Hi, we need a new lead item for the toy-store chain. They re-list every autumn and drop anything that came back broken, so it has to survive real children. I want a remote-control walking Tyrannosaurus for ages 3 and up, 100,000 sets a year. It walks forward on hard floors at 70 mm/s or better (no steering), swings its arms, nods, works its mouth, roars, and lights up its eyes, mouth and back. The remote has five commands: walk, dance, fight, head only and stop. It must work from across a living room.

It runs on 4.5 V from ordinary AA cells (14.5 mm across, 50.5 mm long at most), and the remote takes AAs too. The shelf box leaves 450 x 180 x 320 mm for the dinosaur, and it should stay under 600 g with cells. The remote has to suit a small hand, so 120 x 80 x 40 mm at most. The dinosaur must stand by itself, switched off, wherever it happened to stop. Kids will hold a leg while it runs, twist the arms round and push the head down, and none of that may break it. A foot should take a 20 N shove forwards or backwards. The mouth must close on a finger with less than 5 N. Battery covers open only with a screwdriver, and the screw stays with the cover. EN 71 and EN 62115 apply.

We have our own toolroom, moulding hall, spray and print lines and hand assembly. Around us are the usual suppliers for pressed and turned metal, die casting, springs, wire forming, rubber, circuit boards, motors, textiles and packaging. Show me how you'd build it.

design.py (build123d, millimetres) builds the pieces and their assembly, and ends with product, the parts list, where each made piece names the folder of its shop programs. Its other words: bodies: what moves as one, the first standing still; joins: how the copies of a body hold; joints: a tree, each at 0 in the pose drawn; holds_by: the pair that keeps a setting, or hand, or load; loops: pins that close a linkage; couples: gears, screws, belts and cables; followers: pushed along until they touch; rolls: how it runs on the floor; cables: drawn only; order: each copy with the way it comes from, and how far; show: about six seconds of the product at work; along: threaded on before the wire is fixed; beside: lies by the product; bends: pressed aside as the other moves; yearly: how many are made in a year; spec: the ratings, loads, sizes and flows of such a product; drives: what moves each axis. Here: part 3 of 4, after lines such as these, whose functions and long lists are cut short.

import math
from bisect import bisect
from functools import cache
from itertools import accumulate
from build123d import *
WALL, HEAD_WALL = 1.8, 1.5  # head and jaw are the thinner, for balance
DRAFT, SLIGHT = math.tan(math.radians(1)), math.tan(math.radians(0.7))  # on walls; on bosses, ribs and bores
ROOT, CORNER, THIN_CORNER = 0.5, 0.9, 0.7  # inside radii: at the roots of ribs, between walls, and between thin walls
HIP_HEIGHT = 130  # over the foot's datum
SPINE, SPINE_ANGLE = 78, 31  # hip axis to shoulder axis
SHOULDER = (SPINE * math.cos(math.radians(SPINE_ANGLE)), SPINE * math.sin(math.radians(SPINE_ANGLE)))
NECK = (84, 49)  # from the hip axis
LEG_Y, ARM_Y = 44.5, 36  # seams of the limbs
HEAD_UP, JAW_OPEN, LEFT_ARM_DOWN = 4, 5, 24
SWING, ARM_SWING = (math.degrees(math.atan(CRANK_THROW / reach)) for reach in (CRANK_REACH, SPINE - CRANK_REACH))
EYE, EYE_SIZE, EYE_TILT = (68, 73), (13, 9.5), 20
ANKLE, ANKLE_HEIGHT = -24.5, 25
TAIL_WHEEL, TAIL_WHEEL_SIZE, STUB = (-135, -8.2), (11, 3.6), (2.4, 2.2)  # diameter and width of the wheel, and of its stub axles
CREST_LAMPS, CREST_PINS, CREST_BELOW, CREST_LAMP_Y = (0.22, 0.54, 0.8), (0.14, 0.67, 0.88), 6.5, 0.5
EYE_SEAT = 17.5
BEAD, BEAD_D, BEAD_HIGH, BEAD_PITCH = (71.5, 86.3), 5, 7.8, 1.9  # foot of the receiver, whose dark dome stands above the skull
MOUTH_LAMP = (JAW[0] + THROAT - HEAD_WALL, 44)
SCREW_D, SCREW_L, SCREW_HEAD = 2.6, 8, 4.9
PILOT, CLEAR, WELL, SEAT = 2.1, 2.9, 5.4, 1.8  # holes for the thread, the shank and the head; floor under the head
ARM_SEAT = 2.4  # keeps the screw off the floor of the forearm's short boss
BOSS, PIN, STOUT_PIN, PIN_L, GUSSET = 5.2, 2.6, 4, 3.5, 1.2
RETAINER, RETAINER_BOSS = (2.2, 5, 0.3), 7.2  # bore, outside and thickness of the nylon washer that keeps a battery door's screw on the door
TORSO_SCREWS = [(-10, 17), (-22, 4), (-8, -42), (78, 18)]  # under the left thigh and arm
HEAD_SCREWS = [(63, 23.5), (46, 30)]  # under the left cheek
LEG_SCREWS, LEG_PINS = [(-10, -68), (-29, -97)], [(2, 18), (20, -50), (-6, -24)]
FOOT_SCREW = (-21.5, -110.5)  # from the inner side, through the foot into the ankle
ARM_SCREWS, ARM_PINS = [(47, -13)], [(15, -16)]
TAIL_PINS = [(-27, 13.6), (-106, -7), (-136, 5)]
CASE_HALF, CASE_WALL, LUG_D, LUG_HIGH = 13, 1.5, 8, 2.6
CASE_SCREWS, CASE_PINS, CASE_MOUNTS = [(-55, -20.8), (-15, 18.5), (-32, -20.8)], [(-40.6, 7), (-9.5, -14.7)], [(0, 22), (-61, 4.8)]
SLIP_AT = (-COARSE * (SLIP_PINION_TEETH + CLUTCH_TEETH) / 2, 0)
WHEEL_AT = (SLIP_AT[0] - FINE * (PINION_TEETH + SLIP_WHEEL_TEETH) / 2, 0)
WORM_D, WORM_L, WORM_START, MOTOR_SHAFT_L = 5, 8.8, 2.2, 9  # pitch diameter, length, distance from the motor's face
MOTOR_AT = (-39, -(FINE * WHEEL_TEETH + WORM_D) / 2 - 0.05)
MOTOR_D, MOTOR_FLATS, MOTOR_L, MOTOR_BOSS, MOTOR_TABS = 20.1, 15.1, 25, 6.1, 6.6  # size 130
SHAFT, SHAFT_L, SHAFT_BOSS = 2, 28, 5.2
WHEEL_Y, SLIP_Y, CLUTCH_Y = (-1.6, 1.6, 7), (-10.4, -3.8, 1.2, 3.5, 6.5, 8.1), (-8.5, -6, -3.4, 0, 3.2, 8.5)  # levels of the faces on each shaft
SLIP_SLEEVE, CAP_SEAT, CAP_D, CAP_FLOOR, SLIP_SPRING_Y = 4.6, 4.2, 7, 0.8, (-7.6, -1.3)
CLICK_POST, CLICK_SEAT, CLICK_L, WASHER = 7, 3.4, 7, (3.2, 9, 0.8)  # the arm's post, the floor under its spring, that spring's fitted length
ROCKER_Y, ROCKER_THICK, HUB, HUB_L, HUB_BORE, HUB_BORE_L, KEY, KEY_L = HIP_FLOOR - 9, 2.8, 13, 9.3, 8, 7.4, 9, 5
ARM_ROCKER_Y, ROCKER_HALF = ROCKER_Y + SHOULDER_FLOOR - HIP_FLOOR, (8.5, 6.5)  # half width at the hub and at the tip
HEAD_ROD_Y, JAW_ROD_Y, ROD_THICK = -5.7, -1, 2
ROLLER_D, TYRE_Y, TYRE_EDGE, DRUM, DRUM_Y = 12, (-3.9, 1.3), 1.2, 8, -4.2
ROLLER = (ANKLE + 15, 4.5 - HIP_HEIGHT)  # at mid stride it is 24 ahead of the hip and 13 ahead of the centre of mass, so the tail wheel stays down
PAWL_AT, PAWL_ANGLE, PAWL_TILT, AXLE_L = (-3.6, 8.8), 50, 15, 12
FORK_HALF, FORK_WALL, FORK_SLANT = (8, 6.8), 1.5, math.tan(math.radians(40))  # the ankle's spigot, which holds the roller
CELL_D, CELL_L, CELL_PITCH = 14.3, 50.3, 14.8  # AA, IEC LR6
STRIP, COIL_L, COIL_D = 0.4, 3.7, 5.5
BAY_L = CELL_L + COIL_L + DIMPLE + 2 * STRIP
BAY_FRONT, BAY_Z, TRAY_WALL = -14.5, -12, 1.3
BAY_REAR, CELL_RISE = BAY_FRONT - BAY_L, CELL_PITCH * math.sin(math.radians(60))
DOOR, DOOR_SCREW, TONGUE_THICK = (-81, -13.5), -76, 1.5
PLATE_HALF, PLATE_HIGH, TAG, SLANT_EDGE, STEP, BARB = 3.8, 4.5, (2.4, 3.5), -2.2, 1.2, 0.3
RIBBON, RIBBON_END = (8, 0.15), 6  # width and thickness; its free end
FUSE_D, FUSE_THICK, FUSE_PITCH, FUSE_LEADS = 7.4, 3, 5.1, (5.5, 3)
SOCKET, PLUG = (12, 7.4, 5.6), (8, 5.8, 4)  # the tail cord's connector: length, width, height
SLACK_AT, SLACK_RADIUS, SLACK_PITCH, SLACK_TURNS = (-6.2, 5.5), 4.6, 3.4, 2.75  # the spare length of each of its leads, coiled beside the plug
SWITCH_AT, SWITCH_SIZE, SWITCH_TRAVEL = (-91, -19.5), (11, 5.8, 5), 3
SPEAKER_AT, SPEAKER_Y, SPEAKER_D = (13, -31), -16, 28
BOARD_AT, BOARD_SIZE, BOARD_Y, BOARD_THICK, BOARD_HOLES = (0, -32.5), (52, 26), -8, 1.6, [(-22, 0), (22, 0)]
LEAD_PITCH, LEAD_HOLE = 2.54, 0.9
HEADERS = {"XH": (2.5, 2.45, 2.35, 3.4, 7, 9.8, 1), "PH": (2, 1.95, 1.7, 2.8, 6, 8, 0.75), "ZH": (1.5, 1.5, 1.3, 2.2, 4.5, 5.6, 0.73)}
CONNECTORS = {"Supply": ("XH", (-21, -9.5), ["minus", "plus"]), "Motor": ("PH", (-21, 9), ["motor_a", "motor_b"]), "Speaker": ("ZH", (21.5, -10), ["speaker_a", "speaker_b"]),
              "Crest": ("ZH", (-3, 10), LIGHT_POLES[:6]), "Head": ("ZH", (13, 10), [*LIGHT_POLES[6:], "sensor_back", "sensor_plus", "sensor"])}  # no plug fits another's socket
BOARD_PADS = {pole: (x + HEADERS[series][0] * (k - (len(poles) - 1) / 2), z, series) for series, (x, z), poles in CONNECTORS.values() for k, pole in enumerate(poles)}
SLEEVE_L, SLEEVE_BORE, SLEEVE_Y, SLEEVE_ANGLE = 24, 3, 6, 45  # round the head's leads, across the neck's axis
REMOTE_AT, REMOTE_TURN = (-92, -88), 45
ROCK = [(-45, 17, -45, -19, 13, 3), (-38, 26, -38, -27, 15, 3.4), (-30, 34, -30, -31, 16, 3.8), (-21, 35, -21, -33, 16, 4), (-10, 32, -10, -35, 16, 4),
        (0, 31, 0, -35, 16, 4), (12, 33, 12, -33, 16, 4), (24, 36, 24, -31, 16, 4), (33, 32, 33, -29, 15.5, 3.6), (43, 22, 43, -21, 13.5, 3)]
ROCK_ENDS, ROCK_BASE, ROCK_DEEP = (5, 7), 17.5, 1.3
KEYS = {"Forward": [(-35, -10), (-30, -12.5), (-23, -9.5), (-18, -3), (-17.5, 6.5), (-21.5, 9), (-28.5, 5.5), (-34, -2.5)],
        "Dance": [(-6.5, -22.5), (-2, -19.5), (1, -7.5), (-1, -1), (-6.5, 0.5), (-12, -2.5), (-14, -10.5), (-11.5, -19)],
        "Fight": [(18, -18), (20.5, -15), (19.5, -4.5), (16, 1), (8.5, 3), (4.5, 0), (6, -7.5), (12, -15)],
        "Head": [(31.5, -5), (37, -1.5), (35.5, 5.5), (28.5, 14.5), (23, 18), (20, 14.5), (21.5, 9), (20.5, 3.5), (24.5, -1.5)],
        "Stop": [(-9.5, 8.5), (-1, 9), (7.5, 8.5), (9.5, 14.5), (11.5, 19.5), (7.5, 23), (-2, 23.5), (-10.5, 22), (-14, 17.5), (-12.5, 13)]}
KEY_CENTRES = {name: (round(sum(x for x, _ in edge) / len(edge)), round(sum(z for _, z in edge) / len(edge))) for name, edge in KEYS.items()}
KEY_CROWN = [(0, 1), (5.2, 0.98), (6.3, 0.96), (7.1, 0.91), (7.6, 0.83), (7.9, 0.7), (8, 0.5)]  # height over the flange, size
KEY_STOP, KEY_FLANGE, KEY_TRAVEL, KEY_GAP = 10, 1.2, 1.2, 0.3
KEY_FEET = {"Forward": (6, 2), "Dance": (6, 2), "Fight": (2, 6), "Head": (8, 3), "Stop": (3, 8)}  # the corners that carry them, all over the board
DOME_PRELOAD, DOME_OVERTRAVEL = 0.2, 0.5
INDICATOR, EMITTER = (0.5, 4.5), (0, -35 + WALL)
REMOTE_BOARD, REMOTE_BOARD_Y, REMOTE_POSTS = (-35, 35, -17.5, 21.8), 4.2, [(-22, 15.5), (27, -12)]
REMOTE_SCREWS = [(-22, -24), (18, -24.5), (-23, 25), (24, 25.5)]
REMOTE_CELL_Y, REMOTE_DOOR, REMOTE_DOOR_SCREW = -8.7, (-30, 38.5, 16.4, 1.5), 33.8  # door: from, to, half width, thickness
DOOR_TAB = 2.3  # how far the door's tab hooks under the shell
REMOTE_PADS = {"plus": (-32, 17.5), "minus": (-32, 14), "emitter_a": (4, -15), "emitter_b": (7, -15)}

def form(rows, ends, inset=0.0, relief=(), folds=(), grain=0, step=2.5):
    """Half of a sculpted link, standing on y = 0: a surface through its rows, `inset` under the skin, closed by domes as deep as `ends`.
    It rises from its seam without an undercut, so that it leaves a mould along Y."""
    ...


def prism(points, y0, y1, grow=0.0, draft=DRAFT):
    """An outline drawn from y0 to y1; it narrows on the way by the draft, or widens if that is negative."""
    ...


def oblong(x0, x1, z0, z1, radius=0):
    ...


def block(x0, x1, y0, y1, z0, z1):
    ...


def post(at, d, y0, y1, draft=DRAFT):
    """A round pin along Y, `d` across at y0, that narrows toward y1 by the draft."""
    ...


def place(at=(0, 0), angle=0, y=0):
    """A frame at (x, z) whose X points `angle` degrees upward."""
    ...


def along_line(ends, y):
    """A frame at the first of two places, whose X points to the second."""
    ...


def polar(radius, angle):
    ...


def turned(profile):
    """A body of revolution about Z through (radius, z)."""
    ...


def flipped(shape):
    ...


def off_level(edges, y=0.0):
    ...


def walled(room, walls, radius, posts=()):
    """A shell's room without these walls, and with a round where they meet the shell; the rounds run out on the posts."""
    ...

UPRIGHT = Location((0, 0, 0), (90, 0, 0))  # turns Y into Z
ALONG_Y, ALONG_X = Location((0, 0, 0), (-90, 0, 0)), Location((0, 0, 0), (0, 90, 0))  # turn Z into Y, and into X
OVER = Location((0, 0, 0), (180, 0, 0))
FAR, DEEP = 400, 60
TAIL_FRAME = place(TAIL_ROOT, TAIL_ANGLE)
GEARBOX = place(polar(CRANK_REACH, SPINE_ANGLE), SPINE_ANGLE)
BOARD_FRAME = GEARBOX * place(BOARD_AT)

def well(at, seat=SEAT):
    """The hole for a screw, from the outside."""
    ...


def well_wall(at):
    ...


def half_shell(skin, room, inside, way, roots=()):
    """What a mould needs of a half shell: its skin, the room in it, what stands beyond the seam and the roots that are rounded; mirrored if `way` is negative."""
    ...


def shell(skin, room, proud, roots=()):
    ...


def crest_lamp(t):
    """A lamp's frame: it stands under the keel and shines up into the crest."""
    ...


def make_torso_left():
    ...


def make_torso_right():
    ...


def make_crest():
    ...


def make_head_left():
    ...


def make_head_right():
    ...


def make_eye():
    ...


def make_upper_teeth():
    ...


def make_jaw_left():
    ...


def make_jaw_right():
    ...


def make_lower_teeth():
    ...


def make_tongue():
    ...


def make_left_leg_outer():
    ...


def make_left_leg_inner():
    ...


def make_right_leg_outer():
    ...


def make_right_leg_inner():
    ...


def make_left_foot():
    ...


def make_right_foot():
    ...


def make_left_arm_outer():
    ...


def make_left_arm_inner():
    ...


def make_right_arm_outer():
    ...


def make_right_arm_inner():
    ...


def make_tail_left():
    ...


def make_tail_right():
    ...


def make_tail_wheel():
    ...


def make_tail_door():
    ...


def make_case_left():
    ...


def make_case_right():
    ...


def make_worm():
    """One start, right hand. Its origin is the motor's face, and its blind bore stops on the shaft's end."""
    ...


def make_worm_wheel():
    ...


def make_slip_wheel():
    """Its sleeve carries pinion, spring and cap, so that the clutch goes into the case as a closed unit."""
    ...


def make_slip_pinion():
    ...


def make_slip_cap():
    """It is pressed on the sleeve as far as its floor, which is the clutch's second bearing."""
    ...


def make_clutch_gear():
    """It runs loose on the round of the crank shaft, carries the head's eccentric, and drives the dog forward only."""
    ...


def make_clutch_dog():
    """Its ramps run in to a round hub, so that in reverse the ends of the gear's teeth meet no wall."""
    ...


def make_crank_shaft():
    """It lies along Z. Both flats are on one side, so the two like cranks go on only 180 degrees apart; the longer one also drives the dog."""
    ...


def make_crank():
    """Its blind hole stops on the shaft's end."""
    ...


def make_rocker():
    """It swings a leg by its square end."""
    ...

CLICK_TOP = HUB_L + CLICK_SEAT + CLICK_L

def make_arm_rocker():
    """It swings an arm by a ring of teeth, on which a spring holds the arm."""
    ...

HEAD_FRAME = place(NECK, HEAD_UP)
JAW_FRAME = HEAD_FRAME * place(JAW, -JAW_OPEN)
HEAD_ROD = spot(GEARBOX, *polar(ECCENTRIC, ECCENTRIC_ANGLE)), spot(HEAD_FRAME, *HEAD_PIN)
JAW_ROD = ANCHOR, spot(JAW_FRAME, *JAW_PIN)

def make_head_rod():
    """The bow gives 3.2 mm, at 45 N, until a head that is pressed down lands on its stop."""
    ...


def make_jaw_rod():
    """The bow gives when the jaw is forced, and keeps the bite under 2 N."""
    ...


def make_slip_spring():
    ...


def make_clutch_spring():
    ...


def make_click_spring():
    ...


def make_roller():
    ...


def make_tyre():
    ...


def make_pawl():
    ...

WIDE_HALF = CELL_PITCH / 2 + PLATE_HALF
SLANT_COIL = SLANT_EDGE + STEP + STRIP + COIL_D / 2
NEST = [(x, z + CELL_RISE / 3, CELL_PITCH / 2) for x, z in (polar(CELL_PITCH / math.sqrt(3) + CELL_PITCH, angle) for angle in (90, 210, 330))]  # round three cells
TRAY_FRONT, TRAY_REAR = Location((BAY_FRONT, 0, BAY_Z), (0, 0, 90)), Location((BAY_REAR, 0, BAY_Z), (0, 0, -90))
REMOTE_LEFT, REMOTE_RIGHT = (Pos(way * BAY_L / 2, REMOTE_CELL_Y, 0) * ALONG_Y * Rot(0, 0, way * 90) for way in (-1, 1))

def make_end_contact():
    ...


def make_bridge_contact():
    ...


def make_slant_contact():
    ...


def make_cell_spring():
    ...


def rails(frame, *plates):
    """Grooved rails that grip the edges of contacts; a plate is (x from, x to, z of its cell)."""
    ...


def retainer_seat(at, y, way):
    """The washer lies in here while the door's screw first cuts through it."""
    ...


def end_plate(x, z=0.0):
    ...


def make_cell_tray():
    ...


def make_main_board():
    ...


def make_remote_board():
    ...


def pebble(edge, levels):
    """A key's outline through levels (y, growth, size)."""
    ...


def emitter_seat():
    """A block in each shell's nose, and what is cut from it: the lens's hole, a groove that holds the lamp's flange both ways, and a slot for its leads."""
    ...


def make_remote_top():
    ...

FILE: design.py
def remote_lid(y0, y1, grow=0.0):
    x0, x1, half, _ = REMOTE_DOOR
    return prism([(x0, -half, 1), (x1, -half, 8), (x1, half, 8), (x0, half, 1)], y0, y1, grow)


@cache
def remote_bottom_parts():
    rows, (x0, _, _, thick), screw = [(*row[:4], row[4] * ROCK_DEEP, row[5]) for row in ROCK], REMOTE_DOOR, (REMOTE_DOOR_SCREW, 0)
    stone = lambda inset: form(rows, ROCK_ENDS, inset).cut(block(-FAR, FAR, ROCK_BASE - inset, FAR, -FAR, FAR))
    bay, ledge = oblong(-BAY_L / 2, BAY_L / 2, -CELL_PITCH - 0.1, CELL_PITCH + 0.1), ROCK_BASE - thick
    guides = rails(REMOTE_LEFT, end_plate(-CELL_PITCH / 2), end_plate(CELL_PITCH / 2)) + rails(REMOTE_RIGHT, (-WIDE_HALF, WIDE_HALF, 0))
    nose, seat = emitter_seat()
    trough = prism(bay, TRAY_WALL, ROCK_BASE, draft=-SLIGHT)
    trough = trough.fillet(THIN_CORNER, [edge for edge in off_level(trough.edges(), ROCK_BASE) if abs(edge.center().Z) > CELL_PITCH])
    with BuildPart() as skin:
        add(stone(0))
        add([trough.cut(*map(flipped, guides)), remote_lid(ROCK_BASE + 1, ledge, 0.2), block(x0 - 0.2, -BAY_L / 2 + 0.1, ledge - 1.5, ROCK_BASE, -4.2, 4.2)], mode=Mode.SUBTRACT)
        add([well(at) for at in REMOTE_SCREWS] + [post(screw, WELL + 2.9, ledge - 2.2, ROCK_BASE, -DRAFT), retainer_seat(screw, ledge - 2.2, -1), post(screw, PILOT + 0.06, ledge, 6, SLIGHT)], mode=Mode.SUBTRACT)
        add([block(-BAY_L / 2, 2.6 - BAY_L / 2, 0, TRAY_WALL, z - 1.6, z + 1.6) for z in (-CELL_PITCH / 2, CELL_PITCH / 2)], mode=Mode.SUBTRACT)  # ways for the leads
    with BuildPart() as room:
        hollow = walled(stone(WALL), [remote_lid(20, ledge - 1.4, 1.5)], ROOT)
        add(walled(hollow, [prism(bay, 0, 20, TRAY_WALL, -SLIGHT)], THIN_CORNER))
        add([post(screw, WELL + 5.4, ledge - 3.6, 20, -DRAFT), post(screw, RETAINER_BOSS, ledge - 4.2, 20, -DRAFT), post(screw, BOSS, 5, 20, -DRAFT)], mode=Mode.SUBTRACT)
        add([nose, *(well_wall(at) for at in REMOTE_SCREWS)], mode=Mode.SUBTRACT)
        add([*seat, block(x0 - 3, x0, 10, ledge, -4.3, 4.3)])  # the door's tab hooks in here
    return half_shell(skin.part, room.part, [], -1)


def make_remote_bottom():
    return shell(*remote_bottom_parts())


def make_remote_door():
    """Its outer face lies on y = 0."""
    (x0, _, _, thick), screw = REMOTE_DOOR, (REMOTE_DOOR_SCREW, 0)
    with BuildPart() as door:
        add([remote_lid(0, thick), post(screw, WELL + 2.6, thick, thick + 2.2), block(x0 - DOOR_TAB, x0 + 1.7, thick + 0.1, thick + 1.3, -4, 4), block(x0 + 0.1, x0 + 1.7, thick, thick + 0.1, -4, 4)])
        add([prism(oblong(x - 0.6, x + 0.6, -13, 13), thick, ROCK_BASE + REMOTE_CELL_Y - CELL_D / 2) for x in (-14, 14)])  # ribs under the cells
        add([post(screw, WELL, 0, 2.4), post(screw, CLEAR, 0, 5, 0)], mode=Mode.SUBTRACT)
    return door.part


def key_edge(name):
    return [(x - KEY_CENTRES[name][0], z - KEY_CENTRES[name][1]) for x, z in KEYS[name]]


def key_feet(name):
    """Two feet under opposite sides of the flange end the stroke on the board."""
    return [key_edge(name)[corner] for corner in KEY_FEET[name]]


def key(name):
    """Its flange bears on y = 0."""
    edge = key_edge(name)
    with BuildPart() as cap:
        add([pebble(edge, [(y, 0, size) for y, size in KEY_CROWN]), pebble(edge, [(0, 1.05, 1), (-KEY_FLANGE, 1.1, 1)])])
        add(pebble(edge, [(-KEY_FLANGE, -1.2, 1), (KEY_CROWN[-1][0] - 1.5, -1.3, 0.9)]), mode=Mode.SUBTRACT)
        add(post((0, 0), 4.4, -KEY_FLANGE, KEY_CROWN[-1][0] - 1, -DRAFT).cut(post((0, 0), 2.4, -KEY_FLANGE, KEY_CROWN[-1][0] - 1.5, 0)))  # the stem, which takes the dome's nub
        add([post(at, 1.6, -KEY_FLANGE, REMOTE_BOARD_Y + BOARD_THICK + KEY_TRAVEL - KEY_STOP) for at in key_feet(name)])
    return cap.part


def make_forward_key():
    return key("Forward")


def make_dance_key():
    return key("Dance")


def make_fight_key():
    return key("Fight")


def make_head_key():
    return key("Head")


def make_stop_key():
    return key("Stop")


def make_key_dome():
    """A spring of conductive silicone. Its nub is pressed into the key, its skirt stands on the board, and its tip bridges the pads there."""
    top, tip = KEY_STOP - KEY_FLANGE - REMOTE_BOARD_Y - BOARD_THICK + DOME_PRELOAD, KEY_TRAVEL + DOME_PRELOAD - DOME_OVERTRAVEL
    with BuildPart() as dome:
        add(turned([(3.4, 0), (4.6, 0), (4.6, 1), (3.9, 1), (2.3, top - 0.5), (2.3, top), (1.25, top), (1.25, top + 1.5), (0, top + 1.5),
                    (0, tip), (1.5, tip), (1.6, top - 0.9), (1.9, top - 0.9), (3.4, 0.7)]))
    return dome.part


# ---- Bought parts
def make_screw():
    r, head = SCREW_D / 2, SCREW_HEAD / 2
    with BuildPart() as screw:
        add(turned([(0, -SCREW_L), (0.25, -SCREW_L), (r, 0.8 * SCREW_D - SCREW_L), (r, 0), (head, 0), (head, 1.25), (1.65, 2.16), (0, 2.16)]))
        with Locations((0, 0, 2.16)):
            Box(2.8, 0.6, 2.2, mode=Mode.SUBTRACT)
            Box(0.6, 2.8, 2.2, mode=Mode.SUBTRACT)
    return screw.part


def pin(length):
    with BuildPart() as steel:
        Cylinder(SHAFT / 2, length, align=(Align.CENTER, Align.CENTER, Align.MIN))
        chamfer(steel.edges().filter_by(GeomType.CIRCLE), 0.2)
    return steel.part


def washer(bore, outside, thick):
    with BuildPart() as ring:
        add(turned([(bore / 2, 0), (outside / 2, 0), (outside / 2, thick), (bore / 2, thick)]))
    return ring.part


def make_ribbon():
    """One end is glued to the tray. It runs behind the three cells, and a pull on its free end lifts them out."""
    wide, thick = RIBBON
    with BuildPart() as ribbon:
        add(prism(NEST, 0, wide, draft=0))
        add([prism(NEST, 0, wide, -thick, 0), block(-20, 20, 0, wide, -20, 0)], mode=Mode.SUBTRACT)
        add(block(CELL_PITCH - thick, CELL_PITCH, 0, wide, -RIBBON_END, 0))
    return ribbon.part


def make_fuse():
    """The end of its longer lead is the origin."""
    long, short = FUSE_LEADS
    with BuildPart() as fuse:
        add(post((-FUSE_PITCH / 2, long + 2), FUSE_D, -FUSE_THICK / 2, FUSE_THICK / 2, 0))
        fillet(fuse.edges().filter_by(GeomType.CIRCLE), 0.8)
        add([block(x - 0.25, x + 0.25, -0.25, 0.25, z, long + 1) for x, z in ((0, 0), (-FUSE_PITCH, long - short))])
    return fuse.part


def make_cell():
    r = CELL_D / 2
    with BuildPart() as cell:
        add(turned([(0, 0), (r - 0.4, 0), (r, 0.5), (r, CELL_L - 1.7), (r - 0.4, CELL_L - 1.2), (2.55, CELL_L - 1.2), (2.55, CELL_L), (0, CELL_L)]))
    return cell.part


def lamp(leads=4):
    with BuildPart() as led:
        add(turned([(0, 0), (1.9, 0), (1.9, 1), (1.5, 1), (1.5, 5.15), (0, 5.15)]))
        fillet(led.edges().sort_by(Axis.Z)[-1], 1.4)
        with GridLocations(LEAD_PITCH, 0, 2, 1):
            Box(0.5, 0.5, leads, align=(Align.CENTER, Align.CENTER, Align.MAX))
    return led.part


def make_receiver():
    """Its flange lies on z = 0."""
    r = BEAD_D / 2
    with BuildPart() as module:
        add(turned([(0, 0), (r + 0.4, 0), (r + 0.4, 1), (r, 1), (r, BEAD_HIGH), (0, BEAD_HIGH)]))
        fillet(module.edges().sort_by(Axis.Z)[-1], r - 0.1)
        with GridLocations(BEAD_PITCH, 0, 3, 1):
            Box(0.5, 0.5, 4, align=(Align.CENTER, Align.CENTER, Align.MAX))
    return module.part


def make_motor():
    top = Align.CENTER, Align.CENTER, Align.MAX
    with BuildPart() as motor:
        for less, z, length in ((0, 0, MOTOR_L - 5), (1, 5 - MOTOR_L, 5)):  # the can and its plastic end cap
            with BuildSketch(Plane.XY.offset(z)):
                Circle((MOTOR_D - less) / 2)
                Rectangle(MOTOR_D + 1, MOTOR_FLATS - less, mode=Mode.INTERSECT)
            extrude(amount=-length)
        fillet(motor.faces().sort_by(Axis.Z)[-1].edges(), 0.9)
        Cylinder(MOTOR_BOSS / 2, 1.6, align=(Align.CENTER, Align.CENTER, Align.MIN))
        Cylinder(SHAFT / 2 + 0.02, 5.2, mode=Mode.SUBTRACT)
        with Locations((0, 0, -MOTOR_L)):
            Cylinder(MOTOR_BOSS / 2, 1.5, align=top)
            with GridLocations(2 * MOTOR_TABS, 0, 2, 1):
                Box(0.4, 2, 3, align=top)
    return motor.part


def make_motor_shaft():
    with BuildPart() as shaft:
        add(turned([(0, -2.5), (SHAFT / 2, -2.5), (SHAFT / 2, MOTOR_SHAFT_L - 0.2), (SHAFT / 2 - 0.2, MOTOR_SHAFT_L), (0, MOTOR_SHAFT_L)]))
    return shaft.part


def make_speaker():
    """Its gasket lies on z = 0, and it sounds toward +Z."""
    r = SPEAKER_D / 2
    with BuildPart() as speaker:
        add(turned([(0, -5), (6.75, -5), (6.75, -3.1), (11.4, -3.1), (11.7, -1.1), (r, -1.1), (r, 0), (r - 2, 0), (r - 2, -0.5), (9.2, -0.4), (4.9, -1.8), (0, -0.8)]))
        with Locations((0, -8.9, -3.4)):
            Box(5.1, 3.6, 0.6)  # terminals
    return speaker.part


def plug_nose(gap):
    long, wide, high = PLUG
    return block(-0.7, long - 0.7, -wide / 2 - gap, wide / 2 + gap, -high / 2 - gap, high / 2 + gap).cut(block(-1, long, gap - 0.6, 0.6 - gap, high / 2 - 0.7 + gap, high))  # with its keyway


def make_socket():
    """Its two flanges straddle the torso's rear wall."""
    long, wide, high = SOCKET
    with BuildPart() as socket:
        add([block(0, long, -wide / 2, wide / 2, -high / 2, high / 2)] + [block(x, x + 1, -wide / 2 - 1, wide / 2 + 1, -high / 2 - 1, high / 2 + 1) for x in (-0.7, 2)])
        add(plug_nose(0.03), mode=Mode.SUBTRACT)
    return socket.part


def make_plug():
    _, wide, high = SOCKET
    with BuildPart() as plug:
        add([plug_nose(0), block(-4.7, -0.7, -wide / 2, wide / 2, -high / 2, high / 2)])
    return plug.part


def header_block(name, less, z0, z1):
    series, _, poles = CONNECTORS[name]
    pitch, end, before, behind = HEADERS[series][:4]
    half = pitch * (len(poles) - 1) / 2 + end - less
    return block(-half, half, less - behind, before - less, z0, z1)


def header_nose(name, gap):
    """What the plug puts into the header: a block with a key along one side."""
    before, _, high = HEADERS[CONNECTORS[name][0]][2:5]
    return header_block(name, 0.5 - gap, 1.5, high).fuse(block(-0.5 - gap, 0.5 + gap, 0, before + gap, 1.5, high))


def make_header(name):
    """It stands on z = 0, with its row of pins along X."""
    series, _, poles = CONNECTORS[name]
    with BuildPart() as header:
        add(header_block(name, 0, 0, HEADERS[series][4]))
        add(header_nose(name, 0.03), mode=Mode.SUBTRACT)
        with GridLocations(HEADERS[series][0], 0, len(poles), 1):
            Box(0.45, 0.45, 3, align=(Align.CENTER, Align.CENTER, Align.MAX))
    return header.part


def make_header_plug(name):
    with BuildPart() as plug:
        add([header_nose(name, 0), header_block(name, 0.1, *HEADERS[CONNECTORS[name][0]][4:6])])
    return plug.part


def make_sleeve():
    with BuildPart() as sleeve:
        Cylinder(SLEEVE_BORE / 2 + 0.4, SLEEVE_L)
        Cylinder(SLEEVE_BORE / 2, SLEEVE_L, mode=Mode.SUBTRACT)
    return sleeve.part


def make_switch():
    long, wide, tall = SWITCH_SIZE
    with BuildPart() as body:
        add([block(-long / 2, long / 2, -wide / 2, wide / 2, 0, tall)] + [block(x - 0.7, x + 0.7, -0.2, 0.2, tall, tall + 3.5) for x in (-3, 0, 3)])
        add(block(-SWITCH_TRAVEL / 2 - 1.3, SWITCH_TRAVEL / 2 + 1.3, -1.3, 1.3, 0, 1.5), mode=Mode.SUBTRACT)
    return body.part


def make_switch_slider():
    with BuildPart() as slider:
        add(block(-1.25, 1.25, -1.2, 1.2, -5, 1.45))
    return slider.part


# ---- Where the pieces stand
def facing(at, y, way):
    """A frame at (x, z) whose Z points along Y, or against it."""
    return place(at, y=y) * (ALONG_Y if way > 0 else UPRIGHT)


def stance():
    """The body's frame when its three wheels are on the floor. It sits back on the tail wheel, and leans 6 degrees onto whichever foot is ahead."""
    left, right = ((leg * place(ROLLER, y=(TYRE_Y[0] + TYRE_Y[1]) / 2)).position for leg in LEG_FRAMES.values())
    tail = (TAIL_FRAME * place(TAIL_WHEEL)).position + Vector(0, 0, ROLLER_D - TAIL_WHEEL_SIZE[0]) / 2
    up = (right - tail).cross(left - tail).normalized()
    edge = ROLLER_D / 2 + abs(up.Y) * ((TYRE_Y[1] - TYRE_Y[0]) / 2 - TYRE_EDGE) - (ROLLER_D / 2 - TYRE_EDGE) * (1 - math.hypot(up.X, up.Z))  # each tyre stands on its rounded edge
    return Plane(up * (up.dot(right) - edge), Vector(0, 1, 0).cross(up), up).location.inverse()


SIDES = {"left": 1, "right": -1}
LEG_FRAMES = {s: place(angle=(1 + s) * SWING, y=s * LEG_Y) for s in SIDES.values()}
BODY = stance()
SKULL, MANDIBLE, RUMP, DRIVE, CIRCUIT = (BODY * frame for frame in (HEAD_FRAME, JAW_FRAME, TAIL_FRAME, GEARBOX, BOARD_FRAME))
MOTOR = DRIVE * place(MOTOR_AT) * ALONG_X * Rot(0, 0, 90)
REMOTE = Pos(*REMOTE_AT, ROCK_BASE) * Rot(0, 0, REMOTE_TURN) * UPRIGHT
TURN = {1: Location(), -1: OVER}
LEGS = {s: BODY * frame for s, frame in LEG_FRAMES.items()}
ARMS = {s: BODY * place(SHOULDER, -LEFT_ARM_DOWN if s > 0 else 0, s * ARM_Y) for s in SIDES.values()}
LEG_ROCKERS = {s: BODY * place(angle=SPINE_ANGLE + s * SWING, y=s * ROCKER_Y) * TURN[s] for s in SIDES.values()}
ARM_ROCKERS = {s: BODY * place(SHOULDER, 180 + SPINE_ANGLE - s * ARM_SWING, s * ARM_ROCKER_Y) * TURN[s] for s in SIDES.values()}
ROLLERS = {s: leg * place(ROLLER, PAWL_TILT) for s, leg in LEGS.items()}
PAWLS = {s: roller * place(PAWL_AT) for s, roller in ROLLERS.items()}
EYE_LAMPS = [SKULL * facing(EYE, s * (EYE_SEAT - 2.5), s) for s in SIDES.values()]
BACK_LAMPS = [BODY * crest_lamp(t) for t in CREST_LAMPS]
TONGUE_LAMP = SKULL * place(MOUTH_LAMP) * ALONG_X * Pos(0, 0, -1)
RECEIVER = SKULL * place(BEAD)
HEADER_AT = {name: CIRCUIT * facing(at, BOARD_Y + BOARD_THICK, 1) for name, (_, at, _) in CONNECTORS.items()}
SPEAKER = BODY * facing(SPEAKER_AT, SPEAKER_Y, -1)
SLEEVE = BODY * place(NECK, SLEEVE_ANGLE, SLEEVE_Y) * ALONG_X
SWITCH = RUMP * place(SWITCH_AT)
IR_LAMP = REMOTE * place(EMITTER) * Pos(0, 0, 1.2) * OVER
END_CONTACTS = [RUMP * TRAY_FRONT * Pos(0, 0, CELL_RISE), RUMP * TRAY_REAR * Pos(-CELL_PITCH / 2, 0, 0),
                *(REMOTE * REMOTE_LEFT * Pos(way * CELL_PITCH / 2, 0, 0) for way in (1, -1))]  # plus and minus of each bay
CELLS = [frame * facing(at, STRIP + COIL_L, 1) for frame, at in ((RUMP * TRAY_REAR, (0, CELL_RISE)), (END_CONTACTS[1], (0, 0)), (RUMP * TRAY_FRONT, (-CELL_PITCH / 2, 0)),
                                                                 (END_CONTACTS[3], (0, 0)), (REMOTE * REMOTE_RIGHT, (-CELL_PITCH / 2, 0)))]
COILS = [cell * Pos(0 if k else SLANT_COIL, 0, -COIL_L) for k, cell in enumerate(CELLS)]
TAG_TOP = PLATE_HIGH + TAG[1]
FUSE = END_CONTACTS[0] * Pos(0, STRIP + 0.25, TAG_TOP - 2)
RETAINERS = [RUMP * Pos(DOOR_SCREW, 0, BAY_Z - 5), REMOTE * facing((REMOTE_DOOR_SCREW, 0), REMOTE_DOOR[3] + 2.2 - ROCK_BASE, 1)]
HUB_SEAT = HUB_L + KEY_L + SEAT
SCREWS = {"case": [DRIVE * facing(at, LUG_HIGH, 1) for at in CASE_SCREWS],
          "board": [CIRCUIT * facing(at, BOARD_Y + BOARD_THICK, 1) for at in BOARD_HOLES],
          "torso": [BODY * facing(at, SEAT, 1) for at in TORSO_SCREWS],
          "head": [SKULL * facing(at, SEAT, 1) for at in HEAD_SCREWS],
          "tail door": [RUMP * Pos(DOOR_SCREW, 0, BAY_Z - 5 - SEAT) * OVER],
          "remote": [REMOTE * facing(at, -SEAT, -1) for at in REMOTE_SCREWS],
          "remote board": [REMOTE * facing(at, REMOTE_BOARD_Y, -1) for at in REMOTE_POSTS],
          "remote door": [REMOTE * facing((REMOTE_DOOR_SCREW, 0), 2.4 - ROCK_BASE, -1)]}
for name, s in SIDES.items():
    SCREWS |= {f"{name} hip": [LEG_ROCKERS[s] * facing((0, 0), HUB_SEAT, 1)], f"{name} leg": [LEGS[s] * facing(at, -s * SEAT, -s) for at in LEG_SCREWS],
               f"{name} shoulder": [ARM_ROCKERS[s] * facing((0, 0), CLICK_TOP + WASHER[2], 1)], f"{name} arm": [ARMS[s] * facing(at, -s * ARM_SEAT, -s) for at in ARM_SCREWS],
               f"{name} foot": [LEGS[s] * facing(FOOT_SCREW, -s * (FORK_HALF[1] + SEAT), -s)]}

if __name__ == "__main__":
    eye, crank, rocker, roller, tyre, pawl, screw = make_eye(), make_crank(), make_rocker(), make_roller(), make_tyre(), make_pawl(), make_screw()
    gear_pin, axle, led, cell, cell_spring, dome = pin(SHAFT_L), pin(AXLE_L), lamp(), make_cell(), make_cell_spring(), make_key_dome()
    end_contact, bridge_contact, arm_rocker, click_spring = make_end_contact(), make_bridge_contact(), make_arm_rocker(), make_click_spring()
    wide_washer, retainer = washer(*WASHER), washer(*RETAINER)
    assembly = Compound(children=[
        BODY * make_torso_left(),  # Left torso-1
        BODY * make_torso_right(),  # Right torso-1
        BODY * make_crest(),  # Crest-1
        SKULL * make_head_left(),  # Left head-1
        SKULL * make_head_right(),  # Right head-1
        *[SKULL * place(EYE, EYE_TILT, s * EYE_SEAT) * TURN[s] * eye for s in SIDES.values()],  # Eye
        SKULL * make_upper_teeth(),  # Upper teeth-1
        MANDIBLE * make_jaw_left(),  # Left jaw-1
        MANDIBLE * make_jaw_right(),  # Right jaw-1
        MANDIBLE * make_lower_teeth(),  # Lower teeth-1
        MANDIBLE * make_tongue(),  # Tongue-1
        LEGS[1] * make_left_leg_outer(),  # Left outer leg-1
        LEGS[1] * make_left_leg_inner(),  # Left inner leg-1
        LEGS[1] * Pos(ANKLE, 0, -HIP_HEIGHT) * make_left_foot(),  # Left foot-1
        LEGS[-1] * make_right_leg_outer(),  # Right outer leg-1
        LEGS[-1] * make_right_leg_inner(),  # Right inner leg-1
        LEGS[-1] * Pos(ANKLE, 0, -HIP_HEIGHT) * make_right_foot(),  # Right foot-1
        ARMS[1] * make_left_arm_outer(),  # Left outer arm-1
        ARMS[1] * make_left_arm_inner(),  # Left inner arm-1
        ARMS[-1] * make_right_arm_outer(),  # Right outer arm-1
        ARMS[-1] * make_right_arm_inner(),  # Right inner arm-1
        RUMP * make_tail_left(),  # Left tail-1
        RUMP * make_tail_right(),  # Right tail-1
        RUMP * make_tail_door(),  # Tail door-1
        RUMP * place(TAIL_WHEEL) * make_tail_wheel(),  # Tail wheel-1
        RUMP * make_cell_tray(),  # Cell tray-1
        DRIVE * make_case_left(),  # Left gearcase-1
        DRIVE * make_case_right(),  # Right gearcase-1
        MOTOR * make_motor(),  # Motor-1
        MOTOR * make_motor_shaft(),  # Motor shaft-1
        MOTOR * make_worm(),  # Worm-1
        *[DRIVE * facing(at, -SHAFT_L / 2, 1) * gear_pin for at in (WHEEL_AT, SLIP_AT)],  # Gear pin
        DRIVE * place(WHEEL_AT) * make_worm_wheel(),  # Worm wheel-1
        DRIVE * place(SLIP_AT) * make_slip_wheel(),  # Slip wheel-1
        DRIVE * place(SLIP_AT) * make_slip_pinion(),  # Slip pinion-1

        DRIVE * facing(SLIP_AT, SLIP_SPRING_Y[0], 1) * make_slip_spring(),  # Slip spring-1
        DRIVE * place(SLIP_AT) * make_slip_cap(),  # Slip cap-1
        DRIVE * make_clutch_gear(),  # Clutch gear-1
        DRIVE * make_clutch_dog(),  # Clutch dog-1
        DRIVE * facing((0, 0), CLUTCH_Y[4], 1) * make_clutch_spring(),  # Clutch spring-1
        DRIVE * ALONG_Y * make_crank_shaft(),  # Crank shaft-1
        *[DRIVE * TURN[s] * crank for s in SIDES.values()],  # Crank
        *[at * rocker for at in LEG_ROCKERS.values()],  # Rocker
        *[at * arm_rocker for at in ARM_ROCKERS.values()],  # Arm rocker
        *[at * facing((0, 0), CLICK_TOP - CLICK_L, 1) * click_spring for at in ARM_ROCKERS.values()],  # Click spring
        *[at * facing((0, 0), CLICK_TOP, 1) * wide_washer for at in ARM_ROCKERS.values()],  # Washer
        BODY * along_line(HEAD_ROD, HEAD_ROD_Y) * make_head_rod(),  # Head rod-1
        BODY * along_line(JAW_ROD, JAW_ROD_Y) * make_jaw_rod(),  # Jaw rod-1
        *[at * roller for at in ROLLERS.values()],  # Roller
        *[at * tyre for at in ROLLERS.values()],  # Tyre
        *[at * pawl for at in PAWLS.values()],  # Pawl
        *[at * facing((0, 0), -AXLE_L / 2, 1) * axle for at in (*ROLLERS.values(), *PAWLS.values())],  # Axle
        CIRCUIT * facing((0, 0), BOARD_Y, 1) * make_main_board(),  # Main board-1
        HEADER_AT["Supply"] * make_header("Supply"),  # Supply header-1
        HEADER_AT["Supply"] * make_header_plug("Supply"),  # Supply plug-1
        HEADER_AT["Motor"] * make_header("Motor"),  # Motor header-1
        HEADER_AT["Motor"] * make_header_plug("Motor"),  # Motor plug-1
        HEADER_AT["Speaker"] * make_header("Speaker"),  # Speaker header-1
        HEADER_AT["Speaker"] * make_header_plug("Speaker"),  # Speaker plug-1
        HEADER_AT["Crest"] * make_header("Crest"),  # Crest header-1
        HEADER_AT["Crest"] * make_header_plug("Crest"),  # Crest plug-1
        HEADER_AT["Head"] * make_header("Head"),  # Head header-1
        HEADER_AT["Head"] * make_header_plug("Head"),  # Head plug-1
        SPEAKER * make_speaker(),  # Speaker-1
        RECEIVER * make_receiver(),  # Receiver-1
        *[at * led for at in (*EYE_LAMPS, BACK_LAMPS[2])],  # Green lamp
        *[at * led for at in (TONGUE_LAMP, BACK_LAMPS[0])],  # Red lamp
        BACK_LAMPS[1] * led,  # Blue lamp-1
        SLEEVE * make_sleeve(),  # Wire sleeve-1
        RUMP * make_socket(),  # Socket-1
        RUMP * make_plug(),  # Plug-1
        SWITCH * make_switch(),  # Switch-1
        SWITCH * Pos(SWITCH_TRAVEL / 2, 0, 0) * make_switch_slider(),  # Switch slider-1
        *[at * end_contact for at in END_CONTACTS],  # End contact
        *[at * bridge_contact for at in (RUMP * TRAY_FRONT, REMOTE * REMOTE_RIGHT)],  # Bridge contact
        RUMP * TRAY_REAR * make_slant_contact(),  # Slant contact-1
        *[at * cell_spring for at in COILS],  # Cell spring
        *[at * cell for at in CELLS],  # Cell
        FUSE * make_fuse(),  # Fuse-1
        RUMP * TRAY_FRONT * Pos(0, (BAY_L - RIBBON[0]) / 2, 0) * make_ribbon(),  # Cell ribbon-1
        *[at * retainer for at in RETAINERS],  # Retaining washer
        REMOTE * make_remote_top(),  # Remote top-1
        REMOTE * make_remote_bottom(),  # Remote bottom-1
        REMOTE * place(y=-ROCK_BASE) * make_remote_door(),  # Remote door-1
        REMOTE * facing((0, 0), REMOTE_BOARD_Y, 1) * make_remote_board(),  # Remote board-1
        REMOTE * place(KEY_CENTRES["Forward"], y=KEY_STOP) * make_forward_key(),  # Forward key-1
        REMOTE * place(KEY_CENTRES["Dance"], y=KEY_STOP) * make_dance_key(),  # Dance key-1
        REMOTE * place(KEY_CENTRES["Fight"], y=KEY_STOP) * make_fight_key(),  # Fight key-1
        REMOTE * place(KEY_CENTRES["Head"], y=KEY_STOP) * make_head_key(),  # Head key-1
        REMOTE * place(KEY_CENTRES["Stop"], y=KEY_STOP) * make_stop_key(),  # Stop key-1
        *[REMOTE * facing(at, REMOTE_BOARD_Y + BOARD_THICK - DOME_PRELOAD, 1) * dome for at in KEY_CENTRES.values()],  # Key dome
        REMOTE * facing(INDICATOR, REMOTE_BOARD_Y + 7.5, 1) * lamp(8.5),  # Indicator lamp-1
        IR_LAMP * led,  # Infrared lamp-1
        *[at * screw for group in SCREWS.values() for at in group],  # Screw
    ])


def where(frame, x=0.0, y=0.0, z=0.0):
    return [round(v, 3) for v in (frame * Pos(x, y, z)).position]


def toward(frame, x=0.0, y=0.0, z=0.0):
    return [round(v, 5) for v in (frame * Pos(x, y, z)).position - frame.position]


def route(frame, *points, body="torso"):
    return [[body, where(frame, *point)] for point in points]


def pad(name):
    """A lead rises from its place in a plug on the main board."""
    x, z, series = BOARD_PADS[name]
    top = BOARD_Y + BOARD_THICK + HEADERS[series][5]
    return route(CIRCUIT, (x, top, z), (x, top + 2.5, z))


def lead(frame, side, length=4, body="torso"):
    """A wire's end on a lamp's lead."""
    return route(frame, (side * LEAD_PITCH / 2, 0, -length - 2), (side * LEAD_PITCH / 2, 0, -length), body=body)


def wire(colour, d, *stretches):
    return {"d": d, "finish": f"{colour} plastic", "through": [point for stretch in stretches for point in stretch]}


def to_motor(name, y):
    return pad(name) + route(DRIVE, (-26, 7 + y / 6, -27), (-40, 4 + y / 2, -28), (-58, y, -28), (-63.5, y, -26.3), (-71, y, -18), (-71.5, y, -11), (MOTOR_AT[0] - MOTOR_L - 3, y, MOTOR_AT[1]))


def to_socket(name, side):
    return (pad(name) + route(DRIVE, (-27, 8.5 + side, -41), (-56.5, 3 + side * 2, -39), (-75.5, side * 4, -39), (-86, side * 3, -29))
            + route(RUMP, (25, side * 2, -7), (20, side * 1.25, -0.5), (SOCKET[0], side * 1.25, 0)))


def tail_cord(side):
    """From the plug, a slack coil in the spigot lets the tail come off far enough for fingers to reach the plug; a turn round the tail's first post takes the pull."""
    x, z = TAIL_PINS[0]
    slack = [(*polar(SLACK_RADIUS, 180 + angle), SLACK_PITCH * angle / 360) for angle in range(0, round(360 * SLACK_TURNS) + 1, 45)]
    loop = [(-8.5, 2.5, 0), *((SLACK_AT[0] + ahead, SLACK_AT[1] + out, up) for ahead, up, out in slack), (-12, 12, 5.5), (-18, 9, 9)]
    turn = [(x + 3.7 * math.sin(a := math.radians(-45 * k)), 2 + 0.35 * k, z - 3.7 * math.cos(a)) for k in range(9)]
    return route(RUMP, *((x, side * y, z) for x, y, z in [(-4.7, 1.25, 0), *loop, *turn, (-36, 9, 8), (-46, 12, 3)]))


def to_crest(name, y):
    return pad(name) + route(DRIVE, (BOARD_PADS[name][0] + 5, y, -21), (16, y, -16), (20, y, 0), (18, y, 14))


def to_head(name):
    """The seven leads are made up with their sleeve and plug. They lie round one another on the neck's axis, where nodding hardly moves them."""
    k = CONNECTORS["Head"][2].index(name)
    u, v = polar(0.9 * (k > 0), 60 * k)
    return (pad(name) + route(DRIVE, (BOARD_PADS[name][0] + 4, SLEEVE_Y + v - 1, -19), (28 + u, SLEEVE_Y + v, -12 - u))
            + route(SLEEVE, *((u, v, run * SLEEVE_L) for run in (-0.6, -0.45, 0, 0.45, 0.6))) + in_head((25 + u, SLEEVE_Y + v, 28 - u), (38 + u, SLEEVE_Y + v, 49 - u), (50 + u, SLEEVE_Y + v, 62 - u)))


def in_head(*points):
    return route(SKULL, *points, body="head")


# Rails: 4.5 V from three AA cells, 0.45 A walking and 1 A at stall, through a 0.9 A resettable fuse that sits on the plus contact, the slide switch, the tail's plug,
# the supply plug and a guard against reversal; 3 V, 0.1 A, from two AA cells in the remote, through a like guard and a 0.2 A fuse.
# Motor: the H-bridge Q2 to Q5 (4 A), by two 26 AWG leads and the motor plug. Speaker: transistor Q1, by the speaker plug. Lamps: the controller's outputs, through resistors
# and the crest and head plugs. Receiver: an input of the controller, by the head plug. The stop key is a command; the switch cuts everything off.
# A loop of 90 mm joins the eye lamps
POWER, SIGNAL, POLES = 1.2, 0.8, (("", 1), ("_back", -1))
CABLES = [
    wire("red", POWER, route(FUSE, (-FUSE_PITCH, 0, FUSE_LEADS[0] - FUSE_LEADS[1]), (-FUSE_PITCH - 2.5, 1.5, 1.5)), route(RUMP, (-21, -10, 6.5), (-28, -10, 5.5), (-74, -10, 5), (-80, -7, 0), (-85, -3.5, -4)),
         route(SWITCH, (0, -0.5, 12), (0, 0, 8.5))),
    wire("red", POWER, to_socket("plus", -1)), wire("black", POWER, to_socket("minus", 1)),
    wire("red", POWER, tail_cord(-1), route(RUMP, (-74, -12.5, 1), (-80, -7, -5)), route(SWITCH, (7, -3, 11.5), (3, 0, 8.5))),
    wire("black", POWER, tail_cord(1), route(RUMP, (-56, 11.5, 4), (-64, 9.5, 7)), route(END_CONTACTS[1], (0, 1.5, TAG_TOP + 9), (0, 1, TAG_TOP + 4), (0, STRIP, TAG_TOP))),
    wire("red", POWER, to_motor("motor_a", MOTOR_TABS)), wire("black", POWER, to_motor("motor_b", -MOTOR_TABS)),
    *(wire("white", SIGNAL, pad(name), route(DRIVE, (15, 4, -40 + side), (-18.5, 2, -36 + side), (-38.5, -5, -38 + side)), route(SPEAKER, (side * 1.6, -8, -8), (side * 1.6, -8.9, -3.7)))
      for name, side in (("speaker_a", 1), ("speaker_b", -1))),
    *(wire(colour if side > 0 else "black", SIGNAL, to_crest(light + end, y + side / 2), route(DRIVE, *((x, y + side / 2, z) for x, z in run)), lead(seat, side))
      for light, colour, seat, y, run in (("crest_1", "red", BACK_LAMPS[0], 7, ((10, 27), (-36.5, 28), (-56, 25), (-68, 21.5))), ("crest_2", "blue", BACK_LAMPS[1], 5, ((10, 27), (-8, 27.5), (-18, 26.5))),
                                          ("crest_3", "green", BACK_LAMPS[2], 3, ())) for end, side in POLES),
    *(wire("green" if side > 0 else "black", SIGNAL, to_head("eyes" + end), in_head((61, -2, 69 - side)), lead(EYE_LAMPS[1], side, body="head")) for end, side in POLES),
    *(wire("green" if side > 0 else "black", SIGNAL, lead(EYE_LAMPS[0], side, body="head")[::-1], in_head(*((x, y, EYE[1] + side) for x, y in ((76, 6), (98, 6), (103, 0), (98, -6), (76, -6)))),
           lead(EYE_LAMPS[1], side, body="head")) for _, side in POLES),
    *(wire("red" if side > 0 else "black", SIGNAL, to_head("tongue" + end), in_head((60, 2, 55 + side)), lead(TONGUE_LAMP, -side, body="head")) for end, side in POLES),
    *(wire(colour, SIGNAL, to_head(name), in_head((60, 3 + side, 74)), route(RECEIVER, (side * BEAD_PITCH, 0, -7), (side * BEAD_PITCH, 0, -4), body="head"))
      for colour, name, side in (("black", "sensor_back", 0), ("red", "sensor_plus", -1), ("yellow", "sensor", 1))),
    *(wire(colour, SIGNAL, route(REMOTE, (x, REMOTE_BOARD_Y, z), (x + 0.5, 2.2, z - 1.5)), route(contact_at, (0, 0.8, TAG_TOP + 2.5), (0, STRIP, TAG_TOP)))
      for colour, (x, z), contact_at in (("red", REMOTE_PADS["plus"], END_CONTACTS[2]), ("black", REMOTE_PADS["minus"], END_CONTACTS[3]))),
    *(wire(colour, SIGNAL, route(REMOTE, (x, REMOTE_BOARD_Y, z), (x - 0.5, 2, z - 2.5)), lead(IR_LAMP, side))
      for colour, (x, z), side in (("red", REMOTE_PADS["emitter_a"], -1), ("black", REMOTE_PADS["emitter_b"], 1)))]


def copies(name, *numbers):
    return [f"{name}-{n}" for n in numbers]


def screws(*groups):
    return [f"Screw-{n}" for n, group in enumerate((group for group in SCREWS for _ in SCREWS[group]), 1) if group in groups]


def made(material, finish, *names, **more):
    return {name: {"folder": name.lower().replace(" ", "_"), "material": material, "finish": finish, **more} for name in names}


def led_lamp(colour, finish, milliamps=20):
    return {"bought": f"LED 3 mm {colour}, {milliamps} mA", "finish": finish, "material": "acrylic", "grams": 0.15}


def hinge(name, on, moves, frame, travel=None):
    return {"name": name, "type": "hinge", "on": on, "moves": moves, "at": where(frame), "axis": LEFT} | ({"range": travel} if travel else {})


def put(what, way=None, travel=60, **more):
    return {"put": [what] if isinstance(what, str) else what} | ({"from": way, "travel": travel} if way else {}) | more


def group(name, *steps):
    return {"group": name, "steps": list(steps)}


def limb_steps(side, s, k):
    """A leg and an arm: the inner shells go on their rockers, and the outer ones close them."""
    out, within, name = toward(BODY, y=s), toward(BODY, y=-s), side.capitalize()
    return [put([f"{name} inner leg-1", f"{name} inner arm-1"], out), put(f"Click spring-{k}", out, 20), put(f"Washer-{k}", out, 20),
            put(screws(f"{side} hip", f"{side} shoulder"), out, 25), put(copies("Axle", k, k + 2), out, 20),
            group(f"{side} roller", put(f"Roller-{k}"), put(f"Tyre-{k}", RIGHT, 20)), *[put(f"@{side} roller", out, 20), put(f"Pawl-{k}", out, 20)][::s],
            put([f"{name} outer leg-1", f"{name} outer arm-1"], out), put(screws(f"{side} leg", f"{side} arm"), within, 22), put(f"{name} foot-1", toward(LEGS[s], FORK_SLANT, 0, -1), 35),
            put(screws(f"{side} foot"), within, 18)]


LEFT, RIGHT, DOWN, UNDER_TAIL = toward(BODY, y=1), toward(BODY, y=-1), [0, 0, -1], toward(RUMP, z=-1)
STRIDE, WAVE, NOD, BITE = (-0.3, 23.4), (-0.7, 32.7), (-0.7, 11.4), (-15.2, 1)  # degrees that crank and eccentric give
LOADED_RPM = 7000  # the motor's, while walking
MOTOR_NAME, SWITCH_NAME, PLUG_NAME = "small brushed DC motor 130, 6 V, 12500 rpm", "slide switch 11 x 6 mm, 2 A", "wire-to-wire connector, 2 poles, 2.5 mm pitch, keyed, 3 A"
NUMBERED = [(side, s, k) for k, (side, s) in enumerate(SIDES.items(), 1)]
KEY_COPIES, DOMES = [f"{name} key-1" for name in KEYS], copies("Key dome", 1, 2, 3, 4, 5)
ORDER = [
    group("motor", put(["Motor-1", "Motor shaft-1"]), put("Worm-1", toward(MOTOR, z=1), 20)),
    group("slip clutch", put("Slip wheel-1"), put("Slip pinion-1", RIGHT, 20), put("Slip spring-1", RIGHT, 20), put("Slip cap-1", RIGHT, 20)),
    group("right crank", put("Crank-2"), put("Crank shaft-1", LEFT, 20)),
    group("gearbox", put("Right gearcase-1"), put(copies("Gear pin", 1, 2), LEFT), put("@motor", LEFT), put("@right crank", RIGHT), put("Head rod-1", LEFT), put("Clutch gear-1", LEFT),
          put("Worm wheel-1", LEFT), put("@slip clutch", LEFT), put("Clutch dog-1", LEFT), put("Clutch spring-1", LEFT), put("Left gearcase-1", LEFT),
          put(screws("case"), LEFT, 25), put("Crank-1", LEFT)),
    group("left head", put("Left head-1"), put("Green lamp-1", RIGHT, 30), put("Eye-1", LEFT, 20)),
    group("right head", put("Right head-1"), put("Green lamp-2", LEFT, 30), put("Eye-2", RIGHT, 20), put(["Receiver-1", "Red lamp-1"], LEFT, 20), put("Right jaw-1", RIGHT)),
    group("crest", put("Crest-1"), put(["Red lamp-2", "Blue lamp-1", "Green lamp-3"], LEFT, 20)),
    group("main board", put("Main board-1"), put([f"{name} header-1" for name in CONNECTORS], LEFT, 15)),
    put("Right torso-1"), put("Speaker-1", LEFT), put("@main board", LEFT), put(screws("board"), LEFT, 25), put("Arm rocker-2", LEFT), put("Rocker-2", LEFT),
    put("@right head", LEFT), put("@gearbox", LEFT), put("Jaw rod-1", LEFT), put("@crest", LEFT), put("Wire sleeve-1", LEFT), put("Socket-1", LEFT),
    put([f"{name} plug-1" for name in CONNECTORS], LEFT, 30), put("@left head", LEFT), put(screws("head"), LEFT, 35),
    put("Rocker-1", LEFT), put("Arm rocker-1", LEFT), put("Left torso-1", LEFT), put(screws("torso"), LEFT, 45),
    put("Upper teeth-1", path=[toward(SKULL, z=-3), toward(SKULL, 80, 0, -10)]), put("Left jaw-1", LEFT),
    put("Tongue-1", path=[toward(MANDIBLE, z=3), toward(MANDIBLE, 80, 0, 15)]), put("Lower teeth-1", path=[toward(MANDIBLE, z=3), toward(MANDIBLE, 80, 0, 5)]),
    *(step for side in NUMBERED for step in limb_steps(*side)),
    group("slant contact", put("Slant contact-1"), put("Cell spring-1", toward(COILS[0], z=1), 10)),
    *(group(f"contact {k}", put(plate), put(f"Cell spring-{k}", toward(COILS[k - 1], z=1), 10))
      for k, plate in enumerate(("End contact-2", "Bridge contact-1", "End contact-4", "Bridge contact-2"), 2)),
    group("tray", put("Cell tray-1"), put(["End contact-1", "@slant contact"], UNDER_TAIL, 35), put(["@contact 2", "@contact 3"], UNDER_TAIL, 35),
          put("Fuse-1", toward(RUMP, z=1), 15), put("Cell ribbon-1", UNDER_TAIL, 30)),
    group("tail", put("Right tail-1"), put("@tray", LEFT), put(["Switch-1", "Switch slider-1"], LEFT), put("Tail wheel-1", LEFT), put("Left tail-1", LEFT),
          put("Cell-1", path=[toward(RUMP, z=-6), toward(RUMP, 0, 3, -3), toward(RUMP, z=-35)]), put(copies("Cell", 2, 3), UNDER_TAIL, 30), put("Retaining washer-1", UNDER_TAIL, 20),
          put("Tail door-1", path=[toward(RUMP, -3.5), toward(RUMP, z=-25)], turn={"at": where(RUMP, DOOR[1], 0, -23), "axis": LEFT, "angle": -10}), put(screws("tail door"), UNDER_TAIL, 20)),
    put("Plug-1", toward(RUMP, -1), 25), put("@tail", toward(RUMP, -1), 30),
    group("remote board", put("Remote board-1"), put("Indicator lamp-1", [0, 0, 1], 15)),
    group("remote bottom", put("Remote bottom-1"), put(["End contact-3", "@contact 4", "@contact 5"], DOWN, 25)),
    group("remote", put("Remote top-1"), put(KEY_COPIES, DOWN, 25), put(DOMES, DOWN, 20), put("@remote board", DOWN, 25), put(screws("remote board"), DOWN, 20), put("Infrared lamp-1", DOWN, 10),
          put("@remote bottom", DOWN, 30), put(screws("remote"), DOWN, 30), put(copies("Cell", 4, 5), DOWN, 25), put("Retaining washer-2", DOWN, 15),
          put("Remote door-1", toward(REMOTE, 1, -0.4), 30, turn={"at": where(REMOTE, REMOTE_DOOR[0], REMOTE_DOOR[3] - ROCK_BASE), "axis": toward(REMOTE, z=1), "angle": -20}),
          put(screws("remote door"), DOWN, 20)),
    put("@remote", [0, -1, 0], 100)]

product = {
    "name": "Remote-control walking Tyrannosaurus",
    "yearly": 100000,
    "pieces": {
        **made("ABS", "#5a6e28 plastic", *(f"{side} {part}" for side in ("Left", "Right") for part in ("torso", "head", "jaw", "outer leg", "inner leg", "foot", "outer arm", "inner arm")), "Tail door"),
        **made("PVC", "#5a6e28 plastic", "Left tail", "Right tail"),
        **made("ABS", "white plastic", "Upper teeth", "Lower teeth"),
        **made("PC", "clear", "Crest"), **made("PC", "translucent red plastic", "Tongue"), **made("SAN", "translucent green plastic", "Eye"),
        **made("ABS", "black plastic", "Left gearcase", "Right gearcase", "Cell tray"),
        **made("acetal (POM)", "white plastic", "Worm", "Slip wheel", "Slip cap", "Clutch gear", "Crank", "Roller", "Pawl", "Jaw rod"), **made("acetal (POM)", "black plastic", "Tail wheel"),
        **made("PA6", "#e8e2cc plastic", "Worm wheel", "Slip pinion", "Clutch dog", "Rocker", "Arm rocker", "Head rod"),
        **made("TPE", "black rubber", "Tyre"), **made("silicone", "light grey rubber", "Key dome"),
        **made("cold-heading steel C10C", "steel", "Crank shaft"),
        **made("stainless steel 304", "stainless steel", "Slip spring", "Clutch spring", "Click spring"),
        **made("steel DC01", "nickel", "End contact", "Bridge contact", "Slant contact"), **made("spring steel", "nickel", "Cell spring"),
        **made("FR4", "green plastic", "Main board", "Remote board"),
        **made("ABS", "#57505a plastic", "Remote top", "Remote bottom", "Remote door"), **made("ABS", "#b5703f plastic", *(f"{name} key" for name in KEYS)),
        "Motor": {"bought": MOTOR_NAME, "finish": "zinc steel", "material": "steel", "grams": 16.6},
        "Motor shaft": {"bought": MOTOR_NAME, "finish": "steel", "material": "steel", "grams": 0.3},
        "Speaker": {"bought": "mylar loudspeaker 28 mm, 8 ohm, 0.5 W", "finish": "zinc steel", "material": "steel", "grams": 5.4},
        "Receiver": {"bought": "infrared receiver 38 kHz in a 5 mm dome, 2.7 to 5.5 V", "finish": "black plastic", "material": "acrylic", "grams": 0.3},
        "Green lamp": led_lamp("green", "clear green"), "Red lamp": led_lamp("red", "clear red"), "Blue lamp": led_lamp("blue", "clear blue"),
        "Indicator lamp": led_lamp("red", "clear red"), "Infrared lamp": led_lamp("infrared 940 nm", "clear", 100),
        "Wire sleeve": {"bought": "PVC wire sleeving 3 mm, 24 long", "finish": "black plastic", "material": "PVC", "grams": 0.1},
        **{name: {"bought": PLUG_NAME, "finish": "white plastic", "material": "PA6", "grams": 0.4} for name in ("Socket", "Plug")},
        **{f"{name} {part}": {"bought": f"JST {series} wire-to-board connector, {len(poles)} poles, keyed", "finish": "white plastic", "material": "PA6", "grams": 0.2}
           for name, (series, _, poles) in CONNECTORS.items() for part in ("header", "plug")},
        "Fuse": {"bought": "resettable fuse (PTC), radial, holds 0.9 A, 30 V", "finish": "yellow plastic", "material": "HDPE", "grams": 0.3},
        "Cell ribbon": {"bought": "woven ribbon 8 mm, 60 long", "finish": "red fabric", "material": "fabric", "grams": 0.05},
        "Washer": {"bought": "large or penny washer ISO7093 M3, 9 x 0.8, zinc steel", "finish": "zinc steel", "material": "mild steel", "grams": 0.35},
        "Switch": {"bought": SWITCH_NAME, "finish": "zinc steel", "material": "steel", "grams": 0.8},
        "Switch slider": {"bought": SWITCH_NAME, "finish": "red plastic", "material": "PA6", "grams": 0.1},
        "Cell": {"bought": "CELL AA", "grams": 23}, "Screw": {"bought": "TAPPING 2.6x8"}, "Retaining washer": {"bought": "NYLON M2"},
        "Gear pin": {"bought": "ISO2338 2x28"}, "Axle": {"bought": "ISO2338 2x12"}},
    "bodies": {
        "torso": ["Right torso-1", "Left torso-1"],  # the remote, which is held in the hand, counts to this body
        "worm": ["Worm-1", "Motor shaft-1"], "worm wheel": ["Worm wheel-1"], "tail wheel": ["Tail wheel-1"],
        # Wheel and pinion turn as one until 0.075 N m at the crank, where the pinion clicks over against its spring
        "slip clutch": ["Slip wheel-1", "Slip pinion-1", "Slip spring-1", "Slip cap-1"],
        # This is forward running. In reverse the clutch gear overruns the dog and works only head and jaw, while crank and limbs stand
        "crank": ["Crank shaft-1", "Crank-1", "Crank-2", "Clutch gear-1", "Clutch dog-1", "Clutch spring-1"],
        "head": ["Right head-1", "Left head-1", "Upper teeth-1", "Eye-1", "Eye-2", "Green lamp-1", "Green lamp-2", "Red lamp-1", "Receiver-1", *screws("head")],
        "jaw": ["Right jaw-1", "Left jaw-1", "Lower teeth-1", "Tongue-1"], "head rod": ["Head rod-1"], "jaw rod": ["Jaw rod-1"], "slider": ["Switch slider-1"],
        **{f"{side} leg": [*(f"{side.capitalize()} {part}-1" for part in ("inner leg", "outer leg", "foot")), f"Rocker-{k}", *copies("Axle", k, k + 2), *screws(f"{side} hip", f"{side} leg", f"{side} foot")]
           for side, _, k in NUMBERED},
        # Arm and rocker swing as one until the arm is forced, and clicks round
        **{f"{side} arm": [*(f"{side.capitalize()} {part} arm-1" for part in ("inner", "outer")), *(f"{part}-{k}" for part in ("Arm rocker", "Click spring", "Washer")), *screws(f"{side} shoulder", f"{side} arm")]
           for side, _, k in NUMBERED},
        **{f"{side} roller": [f"Roller-{k}", f"Tyre-{k}"] for side, _, k in NUMBERED}, **{f"{side} pawl": [f"Pawl-{k}"] for side, _, k in NUMBERED},
        **{f"{name.lower()} key": [cap, dome] for name, cap, dome in zip(KEYS, KEY_COPIES, DOMES)}},
